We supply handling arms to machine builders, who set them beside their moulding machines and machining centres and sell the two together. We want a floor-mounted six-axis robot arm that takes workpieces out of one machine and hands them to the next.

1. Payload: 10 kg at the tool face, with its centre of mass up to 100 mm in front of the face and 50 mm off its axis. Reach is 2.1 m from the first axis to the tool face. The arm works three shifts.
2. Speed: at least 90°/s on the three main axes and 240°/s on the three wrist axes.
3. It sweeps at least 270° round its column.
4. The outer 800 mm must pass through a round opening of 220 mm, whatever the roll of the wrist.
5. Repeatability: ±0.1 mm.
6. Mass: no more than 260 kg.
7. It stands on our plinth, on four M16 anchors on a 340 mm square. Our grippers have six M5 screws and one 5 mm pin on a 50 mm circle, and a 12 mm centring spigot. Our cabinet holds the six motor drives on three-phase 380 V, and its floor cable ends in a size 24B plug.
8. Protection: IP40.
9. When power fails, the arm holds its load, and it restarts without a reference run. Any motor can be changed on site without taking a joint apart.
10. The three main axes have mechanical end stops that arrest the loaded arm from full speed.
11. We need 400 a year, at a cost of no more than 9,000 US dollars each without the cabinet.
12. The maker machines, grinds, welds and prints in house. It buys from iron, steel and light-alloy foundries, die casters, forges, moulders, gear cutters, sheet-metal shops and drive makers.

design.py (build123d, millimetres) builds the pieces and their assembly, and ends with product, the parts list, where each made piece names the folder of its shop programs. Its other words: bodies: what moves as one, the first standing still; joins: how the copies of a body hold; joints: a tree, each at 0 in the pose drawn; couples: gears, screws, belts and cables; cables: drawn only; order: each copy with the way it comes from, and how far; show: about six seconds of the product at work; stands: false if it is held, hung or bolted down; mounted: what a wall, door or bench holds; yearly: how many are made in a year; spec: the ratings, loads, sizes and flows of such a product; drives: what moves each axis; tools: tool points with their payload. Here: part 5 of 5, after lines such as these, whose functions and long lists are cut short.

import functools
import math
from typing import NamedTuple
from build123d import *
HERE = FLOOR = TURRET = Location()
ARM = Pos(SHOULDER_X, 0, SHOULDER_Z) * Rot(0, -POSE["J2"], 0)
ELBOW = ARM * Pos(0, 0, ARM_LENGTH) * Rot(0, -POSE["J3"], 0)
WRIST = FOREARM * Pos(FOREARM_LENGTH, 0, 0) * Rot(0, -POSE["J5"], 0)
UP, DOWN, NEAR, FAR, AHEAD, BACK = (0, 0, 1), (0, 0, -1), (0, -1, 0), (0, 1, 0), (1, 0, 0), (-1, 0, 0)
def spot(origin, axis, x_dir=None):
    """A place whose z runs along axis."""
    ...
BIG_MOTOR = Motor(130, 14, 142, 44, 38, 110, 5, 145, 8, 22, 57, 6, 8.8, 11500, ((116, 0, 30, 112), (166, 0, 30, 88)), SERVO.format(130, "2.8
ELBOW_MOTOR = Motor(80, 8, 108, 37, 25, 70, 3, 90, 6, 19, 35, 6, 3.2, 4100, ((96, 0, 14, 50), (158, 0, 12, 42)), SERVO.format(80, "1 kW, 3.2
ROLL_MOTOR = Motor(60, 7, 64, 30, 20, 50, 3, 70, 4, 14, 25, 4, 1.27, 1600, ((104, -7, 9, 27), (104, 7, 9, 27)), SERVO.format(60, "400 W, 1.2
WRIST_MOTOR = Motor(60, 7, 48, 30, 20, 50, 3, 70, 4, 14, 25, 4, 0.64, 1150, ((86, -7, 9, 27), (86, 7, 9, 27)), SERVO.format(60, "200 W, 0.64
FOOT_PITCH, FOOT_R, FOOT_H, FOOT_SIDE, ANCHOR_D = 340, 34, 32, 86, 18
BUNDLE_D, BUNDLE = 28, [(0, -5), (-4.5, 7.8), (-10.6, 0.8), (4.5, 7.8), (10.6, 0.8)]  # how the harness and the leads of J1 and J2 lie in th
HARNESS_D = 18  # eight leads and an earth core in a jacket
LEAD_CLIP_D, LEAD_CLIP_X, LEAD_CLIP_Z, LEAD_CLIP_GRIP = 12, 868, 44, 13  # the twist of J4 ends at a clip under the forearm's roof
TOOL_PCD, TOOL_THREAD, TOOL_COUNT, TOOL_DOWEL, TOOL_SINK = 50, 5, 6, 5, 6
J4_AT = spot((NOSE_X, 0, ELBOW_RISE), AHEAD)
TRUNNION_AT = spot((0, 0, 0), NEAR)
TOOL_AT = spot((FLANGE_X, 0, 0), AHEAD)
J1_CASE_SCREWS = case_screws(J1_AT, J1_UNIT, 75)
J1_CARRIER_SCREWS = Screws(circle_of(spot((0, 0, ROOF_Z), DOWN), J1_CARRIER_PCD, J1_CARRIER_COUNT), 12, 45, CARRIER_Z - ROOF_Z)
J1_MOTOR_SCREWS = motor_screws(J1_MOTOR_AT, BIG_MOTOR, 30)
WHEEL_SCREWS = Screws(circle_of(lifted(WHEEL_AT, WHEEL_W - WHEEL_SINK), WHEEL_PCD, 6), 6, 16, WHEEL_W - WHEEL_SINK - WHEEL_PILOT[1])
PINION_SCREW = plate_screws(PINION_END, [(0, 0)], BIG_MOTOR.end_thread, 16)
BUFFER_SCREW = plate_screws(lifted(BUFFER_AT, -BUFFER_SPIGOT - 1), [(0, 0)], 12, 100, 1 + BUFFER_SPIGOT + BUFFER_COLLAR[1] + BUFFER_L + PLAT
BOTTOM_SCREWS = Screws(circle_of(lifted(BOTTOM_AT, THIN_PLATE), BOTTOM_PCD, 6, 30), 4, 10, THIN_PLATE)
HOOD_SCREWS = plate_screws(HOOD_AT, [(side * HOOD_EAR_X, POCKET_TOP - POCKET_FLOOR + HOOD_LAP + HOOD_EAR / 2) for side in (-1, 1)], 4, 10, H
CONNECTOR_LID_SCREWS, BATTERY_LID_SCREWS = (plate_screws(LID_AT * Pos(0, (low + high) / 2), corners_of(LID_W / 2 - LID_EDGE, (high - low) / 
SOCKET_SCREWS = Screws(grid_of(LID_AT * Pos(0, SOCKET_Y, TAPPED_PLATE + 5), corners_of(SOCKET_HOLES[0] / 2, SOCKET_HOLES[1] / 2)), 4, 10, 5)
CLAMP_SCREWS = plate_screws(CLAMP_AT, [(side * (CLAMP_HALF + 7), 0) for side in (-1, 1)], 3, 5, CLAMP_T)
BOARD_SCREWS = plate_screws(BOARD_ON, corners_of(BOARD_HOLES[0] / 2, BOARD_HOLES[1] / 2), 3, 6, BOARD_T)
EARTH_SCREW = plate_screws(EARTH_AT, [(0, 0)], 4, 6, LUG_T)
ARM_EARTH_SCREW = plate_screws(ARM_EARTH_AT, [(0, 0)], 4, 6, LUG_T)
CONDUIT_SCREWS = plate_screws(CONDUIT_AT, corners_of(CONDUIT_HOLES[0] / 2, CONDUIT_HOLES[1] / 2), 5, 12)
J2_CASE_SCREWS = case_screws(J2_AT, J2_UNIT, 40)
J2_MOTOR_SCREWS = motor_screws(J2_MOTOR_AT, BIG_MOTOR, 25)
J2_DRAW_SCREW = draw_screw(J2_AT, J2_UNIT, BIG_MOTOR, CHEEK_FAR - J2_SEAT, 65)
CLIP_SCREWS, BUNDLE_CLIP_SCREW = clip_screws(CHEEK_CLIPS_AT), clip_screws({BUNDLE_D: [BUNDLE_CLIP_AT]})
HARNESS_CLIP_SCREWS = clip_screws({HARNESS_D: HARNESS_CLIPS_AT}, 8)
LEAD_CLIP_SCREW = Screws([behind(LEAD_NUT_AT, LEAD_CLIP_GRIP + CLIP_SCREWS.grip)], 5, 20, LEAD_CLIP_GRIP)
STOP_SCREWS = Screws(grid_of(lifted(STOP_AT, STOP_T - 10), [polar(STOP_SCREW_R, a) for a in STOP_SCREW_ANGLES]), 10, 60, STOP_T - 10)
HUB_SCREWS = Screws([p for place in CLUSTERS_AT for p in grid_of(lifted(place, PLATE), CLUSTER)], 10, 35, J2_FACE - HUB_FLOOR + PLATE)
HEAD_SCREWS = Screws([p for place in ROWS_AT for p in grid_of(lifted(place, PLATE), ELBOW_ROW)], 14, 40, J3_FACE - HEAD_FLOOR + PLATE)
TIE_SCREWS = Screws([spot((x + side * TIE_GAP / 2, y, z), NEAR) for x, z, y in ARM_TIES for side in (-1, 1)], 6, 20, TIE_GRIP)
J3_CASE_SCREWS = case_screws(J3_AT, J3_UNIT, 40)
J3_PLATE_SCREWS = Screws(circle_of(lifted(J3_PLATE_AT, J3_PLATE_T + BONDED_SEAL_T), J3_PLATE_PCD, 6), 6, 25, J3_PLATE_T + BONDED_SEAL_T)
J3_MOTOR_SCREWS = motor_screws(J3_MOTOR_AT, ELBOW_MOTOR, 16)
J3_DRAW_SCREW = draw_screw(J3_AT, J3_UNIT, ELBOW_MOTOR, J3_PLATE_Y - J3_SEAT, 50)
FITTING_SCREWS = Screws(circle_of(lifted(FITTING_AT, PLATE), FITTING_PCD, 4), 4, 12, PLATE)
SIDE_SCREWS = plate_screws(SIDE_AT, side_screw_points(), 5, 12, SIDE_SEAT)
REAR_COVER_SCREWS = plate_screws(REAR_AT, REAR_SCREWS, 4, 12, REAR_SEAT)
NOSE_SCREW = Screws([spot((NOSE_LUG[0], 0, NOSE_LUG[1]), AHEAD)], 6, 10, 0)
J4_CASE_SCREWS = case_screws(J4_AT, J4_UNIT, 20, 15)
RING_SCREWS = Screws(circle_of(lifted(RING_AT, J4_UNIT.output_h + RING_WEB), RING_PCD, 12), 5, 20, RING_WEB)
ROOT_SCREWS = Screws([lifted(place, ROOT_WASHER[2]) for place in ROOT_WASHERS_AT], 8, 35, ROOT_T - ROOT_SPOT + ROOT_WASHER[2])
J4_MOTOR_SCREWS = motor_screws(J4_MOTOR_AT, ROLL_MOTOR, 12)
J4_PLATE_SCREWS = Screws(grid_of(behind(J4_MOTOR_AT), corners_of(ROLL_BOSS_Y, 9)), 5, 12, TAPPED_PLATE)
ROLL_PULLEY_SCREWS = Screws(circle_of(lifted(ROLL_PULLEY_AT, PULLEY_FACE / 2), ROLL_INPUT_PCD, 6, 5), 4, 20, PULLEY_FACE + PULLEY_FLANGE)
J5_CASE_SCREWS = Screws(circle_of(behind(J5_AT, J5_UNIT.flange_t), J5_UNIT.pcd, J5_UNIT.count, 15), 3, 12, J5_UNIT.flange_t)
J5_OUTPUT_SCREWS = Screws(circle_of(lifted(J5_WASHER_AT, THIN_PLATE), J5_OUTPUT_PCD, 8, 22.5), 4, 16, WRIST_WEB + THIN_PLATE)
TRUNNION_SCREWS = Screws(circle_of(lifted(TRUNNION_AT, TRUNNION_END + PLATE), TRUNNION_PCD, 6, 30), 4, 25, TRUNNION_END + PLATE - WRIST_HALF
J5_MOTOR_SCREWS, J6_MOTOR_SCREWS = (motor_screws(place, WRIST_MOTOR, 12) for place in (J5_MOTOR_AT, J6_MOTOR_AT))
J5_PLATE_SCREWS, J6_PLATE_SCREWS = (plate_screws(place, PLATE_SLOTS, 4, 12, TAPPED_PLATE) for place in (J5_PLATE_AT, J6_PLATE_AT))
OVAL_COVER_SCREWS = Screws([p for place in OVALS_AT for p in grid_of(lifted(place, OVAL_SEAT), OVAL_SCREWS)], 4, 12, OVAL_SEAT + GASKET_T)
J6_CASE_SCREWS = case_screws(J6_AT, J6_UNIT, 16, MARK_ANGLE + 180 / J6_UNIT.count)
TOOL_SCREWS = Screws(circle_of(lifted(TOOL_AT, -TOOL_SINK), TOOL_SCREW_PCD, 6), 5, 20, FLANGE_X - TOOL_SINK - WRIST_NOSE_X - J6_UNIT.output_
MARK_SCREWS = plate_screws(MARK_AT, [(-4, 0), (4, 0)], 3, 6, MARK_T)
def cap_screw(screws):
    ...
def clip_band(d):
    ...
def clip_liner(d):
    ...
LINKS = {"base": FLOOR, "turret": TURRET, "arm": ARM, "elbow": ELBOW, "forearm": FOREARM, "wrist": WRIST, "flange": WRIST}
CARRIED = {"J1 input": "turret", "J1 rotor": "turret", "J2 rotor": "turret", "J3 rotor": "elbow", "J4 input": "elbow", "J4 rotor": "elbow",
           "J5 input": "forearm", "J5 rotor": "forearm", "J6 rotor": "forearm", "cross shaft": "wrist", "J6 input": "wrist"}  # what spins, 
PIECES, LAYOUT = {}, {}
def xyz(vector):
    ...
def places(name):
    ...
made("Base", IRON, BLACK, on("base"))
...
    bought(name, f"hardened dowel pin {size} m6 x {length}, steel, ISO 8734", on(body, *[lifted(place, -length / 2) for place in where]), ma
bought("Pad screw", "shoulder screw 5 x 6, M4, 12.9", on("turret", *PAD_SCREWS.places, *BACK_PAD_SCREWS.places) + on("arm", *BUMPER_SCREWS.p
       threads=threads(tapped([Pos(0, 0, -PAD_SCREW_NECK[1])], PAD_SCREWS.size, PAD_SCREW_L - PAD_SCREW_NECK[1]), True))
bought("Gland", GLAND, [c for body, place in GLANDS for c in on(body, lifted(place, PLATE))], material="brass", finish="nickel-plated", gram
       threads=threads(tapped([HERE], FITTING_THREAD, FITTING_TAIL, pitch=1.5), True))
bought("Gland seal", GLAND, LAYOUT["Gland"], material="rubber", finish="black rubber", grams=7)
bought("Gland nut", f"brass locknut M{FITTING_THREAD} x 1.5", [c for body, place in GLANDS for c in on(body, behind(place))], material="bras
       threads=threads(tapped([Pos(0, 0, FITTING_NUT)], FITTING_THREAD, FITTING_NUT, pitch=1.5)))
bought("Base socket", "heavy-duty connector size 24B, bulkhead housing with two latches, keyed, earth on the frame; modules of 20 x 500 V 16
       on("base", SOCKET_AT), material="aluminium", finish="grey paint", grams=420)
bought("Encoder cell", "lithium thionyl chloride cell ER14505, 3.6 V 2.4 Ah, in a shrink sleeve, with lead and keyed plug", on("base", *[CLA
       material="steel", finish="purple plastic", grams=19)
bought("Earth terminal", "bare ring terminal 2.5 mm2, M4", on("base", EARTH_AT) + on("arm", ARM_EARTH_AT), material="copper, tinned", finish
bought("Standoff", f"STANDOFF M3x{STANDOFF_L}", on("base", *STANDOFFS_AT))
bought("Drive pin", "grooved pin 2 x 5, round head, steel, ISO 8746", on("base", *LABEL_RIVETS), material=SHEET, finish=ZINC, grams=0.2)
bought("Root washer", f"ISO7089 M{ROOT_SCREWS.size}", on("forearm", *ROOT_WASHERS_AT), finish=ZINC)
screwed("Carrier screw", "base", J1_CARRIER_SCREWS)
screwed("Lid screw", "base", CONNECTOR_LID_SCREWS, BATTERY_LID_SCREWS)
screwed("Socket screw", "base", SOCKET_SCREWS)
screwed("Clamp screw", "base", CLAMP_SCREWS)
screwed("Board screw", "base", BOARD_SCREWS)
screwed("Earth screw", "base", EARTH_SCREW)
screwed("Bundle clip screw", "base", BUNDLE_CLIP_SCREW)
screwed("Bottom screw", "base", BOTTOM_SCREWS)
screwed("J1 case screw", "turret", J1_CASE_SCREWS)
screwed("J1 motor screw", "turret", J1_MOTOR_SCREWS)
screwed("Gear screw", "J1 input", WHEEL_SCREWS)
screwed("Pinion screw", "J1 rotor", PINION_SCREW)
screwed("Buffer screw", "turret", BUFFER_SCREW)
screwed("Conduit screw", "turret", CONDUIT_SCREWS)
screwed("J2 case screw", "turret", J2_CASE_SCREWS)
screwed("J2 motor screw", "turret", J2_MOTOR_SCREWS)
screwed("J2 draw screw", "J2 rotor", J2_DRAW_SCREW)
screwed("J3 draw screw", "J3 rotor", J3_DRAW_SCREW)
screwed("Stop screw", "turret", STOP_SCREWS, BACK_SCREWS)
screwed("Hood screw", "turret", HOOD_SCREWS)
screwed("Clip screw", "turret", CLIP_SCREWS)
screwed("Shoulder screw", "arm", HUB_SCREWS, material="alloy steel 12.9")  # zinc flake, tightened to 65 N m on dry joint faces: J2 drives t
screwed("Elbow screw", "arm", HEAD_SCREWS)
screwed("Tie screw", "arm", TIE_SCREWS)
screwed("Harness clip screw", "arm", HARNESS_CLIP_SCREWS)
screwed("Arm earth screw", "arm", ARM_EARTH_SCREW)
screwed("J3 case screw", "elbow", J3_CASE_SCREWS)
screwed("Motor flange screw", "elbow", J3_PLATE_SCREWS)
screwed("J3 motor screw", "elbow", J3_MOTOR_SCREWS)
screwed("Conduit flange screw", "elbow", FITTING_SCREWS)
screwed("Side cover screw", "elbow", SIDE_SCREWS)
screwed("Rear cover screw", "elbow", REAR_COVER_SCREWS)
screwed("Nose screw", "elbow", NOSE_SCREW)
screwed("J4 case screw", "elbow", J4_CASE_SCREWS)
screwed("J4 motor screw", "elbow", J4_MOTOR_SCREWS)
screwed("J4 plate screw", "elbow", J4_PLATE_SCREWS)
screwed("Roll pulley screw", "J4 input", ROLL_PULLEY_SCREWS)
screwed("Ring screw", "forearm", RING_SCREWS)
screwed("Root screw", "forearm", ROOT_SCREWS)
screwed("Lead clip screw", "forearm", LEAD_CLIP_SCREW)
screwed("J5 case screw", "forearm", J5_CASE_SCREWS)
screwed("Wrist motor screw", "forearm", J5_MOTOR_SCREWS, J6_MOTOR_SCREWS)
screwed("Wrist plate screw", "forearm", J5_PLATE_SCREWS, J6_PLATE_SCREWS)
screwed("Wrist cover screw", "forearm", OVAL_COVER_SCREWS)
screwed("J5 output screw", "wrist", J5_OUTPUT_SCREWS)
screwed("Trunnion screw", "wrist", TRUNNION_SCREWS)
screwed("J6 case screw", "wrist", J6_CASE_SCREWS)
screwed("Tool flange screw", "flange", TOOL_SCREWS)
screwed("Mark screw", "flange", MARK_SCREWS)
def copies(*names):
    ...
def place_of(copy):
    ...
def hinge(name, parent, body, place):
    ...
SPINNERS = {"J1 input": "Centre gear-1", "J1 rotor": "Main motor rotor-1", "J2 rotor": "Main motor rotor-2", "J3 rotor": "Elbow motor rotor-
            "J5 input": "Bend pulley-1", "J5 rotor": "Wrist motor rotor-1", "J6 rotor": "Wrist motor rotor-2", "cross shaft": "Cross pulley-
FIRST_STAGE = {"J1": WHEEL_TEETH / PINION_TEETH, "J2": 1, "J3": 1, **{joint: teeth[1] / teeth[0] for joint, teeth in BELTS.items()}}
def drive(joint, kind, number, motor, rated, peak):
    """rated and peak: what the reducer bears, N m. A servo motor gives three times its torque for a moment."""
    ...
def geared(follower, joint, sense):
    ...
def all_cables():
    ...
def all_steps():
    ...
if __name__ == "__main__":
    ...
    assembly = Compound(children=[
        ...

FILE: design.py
        *[p * clip_band(9) for p in places("Power clip band")],  # Power clip band
        *[p * clip_liner(9) for p in places("Power clip liner")],  # Power clip liner
        *[p * clip_band(6) for p in places("Signal clip band")],  # Signal clip band
        *[p * clip_liner(6) for p in places("Signal clip liner")],  # Signal clip liner
        *[p * clip_band(BUNDLE_D) for p in places("Bundle clip band")],  # Bundle clip band
        *[p * clip_liner(BUNDLE_D) for p in places("Bundle clip liner")],  # Bundle clip liner
        *[p * clip_band(HARNESS_D) for p in places("Harness clip band")],  # Harness clip band
        *[p * clip_liner(HARNESS_D) for p in places("Harness clip liner")],  # Harness clip liner
        *[p * clip_band(LEAD_CLIP_D) for p in places("Lead clip band")],  # Lead clip band
        *[p * clip_liner(LEAD_CLIP_D) for p in places("Lead clip liner")],  # Lead clip liner
        *[p * cap_screw(J1_CARRIER_SCREWS) for p in places("Carrier screw")],  # Carrier screw
        *[p * cap_screw(CONNECTOR_LID_SCREWS) for p in places("Lid screw")],  # Lid screw
        *[p * cap_screw(SOCKET_SCREWS) for p in places("Socket screw")],  # Socket screw
        *[p * cap_screw(CLAMP_SCREWS) for p in places("Clamp screw")],  # Clamp screw
        *[p * cap_screw(BOARD_SCREWS) for p in places("Board screw")],  # Board screw
        *[p * cap_screw(EARTH_SCREW) for p in places("Earth screw")],  # Earth screw
        *[p * cap_screw(BUNDLE_CLIP_SCREW) for p in places("Bundle clip screw")],  # Bundle clip screw
        *[p * cap_screw(BOTTOM_SCREWS) for p in places("Bottom screw")],  # Bottom screw
        *[p * cap_screw(J1_CASE_SCREWS) for p in places("J1 case screw")],  # J1 case screw
        *[p * cap_screw(J1_MOTOR_SCREWS) for p in places("J1 motor screw")],  # J1 motor screw
        *[p * cap_screw(WHEEL_SCREWS) for p in places("Gear screw")],  # Gear screw
        *[p * cap_screw(PINION_SCREW) for p in places("Pinion screw")],  # Pinion screw
        *[p * cap_screw(BUFFER_SCREW) for p in places("Buffer screw")],  # Buffer screw
        *[p * cap_screw(CONDUIT_SCREWS) for p in places("Conduit screw")],  # Conduit screw
        *[p * cap_screw(J2_CASE_SCREWS) for p in places("J2 case screw")],  # J2 case screw
        *[p * cap_screw(J2_MOTOR_SCREWS) for p in places("J2 motor screw")],  # J2 motor screw
        *[p * cap_screw(J2_DRAW_SCREW) for p in places("J2 draw screw")],  # J2 draw screw
        *[p * cap_screw(J3_DRAW_SCREW) for p in places("J3 draw screw")],  # J3 draw screw
        *[p * cap_screw(STOP_SCREWS) for p in places("Stop screw")],  # Stop screw
        *[p * cap_screw(HOOD_SCREWS) for p in places("Hood screw")],  # Hood screw
        *[p * cap_screw(CLIP_SCREWS) for p in places("Clip screw")],  # Clip screw
        *[p * cap_screw(HUB_SCREWS) for p in places("Shoulder screw")],  # Shoulder screw
        *[p * cap_screw(HEAD_SCREWS) for p in places("Elbow screw")],  # Elbow screw
        *[p * cap_screw(TIE_SCREWS) for p in places("Tie screw")],  # Tie screw
        *[p * cap_screw(HARNESS_CLIP_SCREWS) for p in places("Harness clip screw")],  # Harness clip screw
        *[p * cap_screw(ARM_EARTH_SCREW) for p in places("Arm earth screw")],  # Arm earth screw
        *[p * cap_screw(J3_CASE_SCREWS) for p in places("J3 case screw")],  # J3 case screw
        *[p * cap_screw(J3_PLATE_SCREWS) for p in places("Motor flange screw")],  # Motor flange screw
        *[p * cap_screw(J3_MOTOR_SCREWS) for p in places("J3 motor screw")],  # J3 motor screw
        *[p * cap_screw(FITTING_SCREWS) for p in places("Conduit flange screw")],  # Conduit flange screw
        *[p * cap_screw(SIDE_SCREWS) for p in places("Side cover screw")],  # Side cover screw
        *[p * cap_screw(REAR_COVER_SCREWS) for p in places("Rear cover screw")],  # Rear cover screw
        *[p * cap_screw(NOSE_SCREW) for p in places("Nose screw")],  # Nose screw
        *[p * cap_screw(J4_CASE_SCREWS) for p in places("J4 case screw")],  # J4 case screw
        *[p * cap_screw(J4_MOTOR_SCREWS) for p in places("J4 motor screw")],  # J4 motor screw
        *[p * cap_screw(J4_PLATE_SCREWS) for p in places("J4 plate screw")],  # J4 plate screw
        *[p * cap_screw(ROLL_PULLEY_SCREWS) for p in places("Roll pulley screw")],  # Roll pulley screw
        *[p * cap_screw(RING_SCREWS) for p in places("Ring screw")],  # Ring screw
        *[p * cap_screw(ROOT_SCREWS) for p in places("Root screw")],  # Root screw
        *[p * cap_screw(LEAD_CLIP_SCREW) for p in places("Lead clip screw")],  # Lead clip screw
        *[p * cap_screw(J5_CASE_SCREWS) for p in places("J5 case screw")],  # J5 case screw
        *[p * cap_screw(J5_MOTOR_SCREWS) for p in places("Wrist motor screw")],  # Wrist motor screw
        *[p * cap_screw(J5_PLATE_SCREWS) for p in places("Wrist plate screw")],  # Wrist plate screw
        *[p * cap_screw(OVAL_COVER_SCREWS) for p in places("Wrist cover screw")],  # Wrist cover screw
        *[p * cap_screw(J5_OUTPUT_SCREWS) for p in places("J5 output screw")],  # J5 output screw
        *[p * cap_screw(TRUNNION_SCREWS) for p in places("Trunnion screw")],  # Trunnion screw
        *[p * cap_screw(J6_CASE_SCREWS) for p in places("J6 case screw")],  # J6 case screw
        *[p * cap_screw(TOOL_SCREWS) for p in places("Tool flange screw")],  # Tool flange screw
        *[p * cap_screw(MARK_SCREWS) for p in places("Mark screw")],  # Mark screw
    ])

product = {
    "name": "Six-axis industrial robot arm, 10 kg, 2.1 m",
    "yearly": 400,
    "stands": False,
    "mounted": ["Base-1"],
    "pieces": PIECES,
    "bodies": {body: [f"{name}-{k + 1}" for name, where in LAYOUT.items() for k, (owner, _) in enumerate(where) if owner == body] for body in [*LINKS, *CARRIED]},
    "joins": [
        ["Base tube-1", "Base-1", "press"],
        ["Roll tube-1", "Roll ring-1", "press"],
        ["Base buffer-1", "Buffer pin-1", "press"],
        ["J1 seal-1", "Turret-1", "press"],
        ["J2 seal-1", "Turret-1", "press"],
        ["J3 seal-1", "Motor flange-1", "press"],
        ["Cross seal-1", "Trunnion-1", "press"],
        ["Root dowel-1", "Roll ring-1", "press"],
        *[[copy, "Turret-1", "press"] for copy in copies("Stop dowel")],
        *[[copy, "Base tube-1", "press"] for copy in copies("Tube liner")],
        ["J1 bearing inner ring-1", "Centre gear-1", "press"],
        *[[copy, "Battery lid-1", "press"] for copy in copies("Standoff")],
        *[[copy, "Base-1", "press"] for copy in copies("Drive pin")],
    ],
    "joints": [  # the controller ends the six ranges; J1, J2 and J3 meet a buffer just past each end
        hinge("J1", "base", "turret", TURRET),
        hinge("J2", "turret", "arm", ARM * spot((0, 0, 0), NEAR)),
        hinge("J3", "arm", "elbow", ELBOW * spot((0, 0, 0), NEAR)),
        hinge("J4", "elbow", "forearm", ELBOW * J4_AT),
        hinge("J5", "forearm", "wrist", WRIST * TRUNNION_AT),
        hinge("J6", "wrist", "flange", WRIST * TOOL_AT),
        *[hinge(body, CARRIED[body], body, place_of(copy)) for body, copy in SPINNERS.items()],
    ],

    "couples": [
        geared("J1 input", "J1", 1),
        {"follows": "J1 rotor", "drive": "J1 input", "ratio": FIRST_STAGE["J1"], "between": ["Pinion-1", "Centre gear-1"]},
        geared("J2 rotor", "J2", 1),
        geared("J3 rotor", "J3", -1),
        geared("J4 input", "J4", -1),
        {"follows": "J4 rotor", "drive": "J4 input", "between": ["Roll motor pulley-1", "Roll pulley-1"], "belt": "J4 belt-1"},
        geared("J5 input", "J5", 1),
        {"follows": "J5 rotor", "drive": "J5 input", "between": ["Wrist motor pulley-1", "Bend pulley-1"], "belt": "J5 belt-1"},
        geared("J6 input", "J6", -1),
        {"follows": "cross shaft", "drive": "J6 input", "ratio": -1, "between": ["Mitre gear-1", "Mitre gear-2"]},
        {"follows": "J6 rotor", "drive": "cross shaft", "between": ["Wrist motor pulley-2", "Cross pulley-1"], "belt": "J6 belt-1"},  # J5 adds its own angle to this belt
    ],
    "drives": [
        drive("J1", "Main", 1, BIG_MOTOR, 980, 2450),
        drive("J2", "Main", 2, BIG_MOTOR, 1078, 2695),
        drive("J3", "Elbow", 1, ELBOW_MOTOR, 412, 1029),
        drive("J4", "Roll", 1, ROLL_MOTOR, 76, 216),
        drive("J5", "Wrist", 1, WRIST_MOTOR, 28, 57),
        {**drive("J6", "Wrist", 2, WRIST_MOTOR, 16, 34), "with": "J5"},
    ],
    "tools": [{"on": "Tool flange-1", "at": xyz((WRIST * TOOL_AT).position), "payload_kg": 10}],
    # The cabinet (3 x 380 V, 6.48 kVA: breaker, six servo drives, 24 V supply, stop circuit) is apart; its floor cable latches on the base socket.
    # Rails:    drives 1 and 2, 3 x 380 V, 6 A each, 18 A peak; drive 3, 2.5 A, 7.5 A peak; drives 4 to 6, 1.2 A, 3.6 A peak
    #           brakes, 24 V from the cabinet's brake outputs: 0.9 A each for J1 and J2, 0.5 A for J3, 0.3 A each for J4 to J6
    #           encoders, 5 V 0.15 A each from their drives; 3.6 V 0.2 mA from the battery board keeps their count without power
    # J1, J2:   motor, earth and brake in a 9 mm cable each (4 x 1.5 + 2 x 0.5 mm2), encoder in a 6 mm cable (three pairs), from the socket through the base tube
    # J3 to J6: one 18 mm harness from the socket through the base tube, both glands and the upper arm into the elbow; it is clipped at both ends of the arm, and loops round J2 and J3
    #           its leads run on to the motors' own plugs: motor, earth and brake in 7 mm (J3) or 5 mm, encoder in 4 mm; those of J5 and J6 twist between the elbow and the forearm's clip
    # Socket:   18 phases on the 16 A module, 12 brake cores on the 10 A module, 36 encoder cores and 6 screens on the signal modules; a clip holds all five cables before their coil for J1
    # Cells:    each plugs into the battery board, behind a diode and a limiting resistor of its own, so that one can be changed while the other holds; the board feeds the backup cores at the socket
    # Earth:    from the socket's earth pin to the lug on the connector lid, which is screwed to the base on bare metal; each motor's earth core bonds its link,
    #           and a core of the harness bonds the upper arm at the lug on its hub's bare floor
    # Stop:     the stop buttons on cabinet and pendant cut the drives and the 24 V, and the six spring brakes close
    "cables": all_cables(),
    "order": all_steps(),
    "show": [
        {"move": {"J1": -50, "J2": -62, "J3": -8, "J5": -80}, "seconds": 1.2},
        {"move": {"J2": -20, "J3": 0, "J5": -110}, "seconds": 0.6},
        {"move": {"J1": 110, "J4": 90, "J5": -30, "J6": 180}, "seconds": 1.6},
        {"move": {"J2": -65, "J3": 35, "J4": -90, "J5": 30, "J6": -180}, "seconds": 1.3},
        {"move": {"J1": 0, "J2": 0, "J3": 0, "J4": 0, "J5": 0, "J6": 0}, "seconds": 1.3},
    ],
    "spec": {"grams": 230000, "volts": 380, "ip": 40, "mates": [["Tool flange-1", f"PCD {TOOL_PCD}"], ["Base-1", f"holes {FOOT_PITCH}"]]},
}
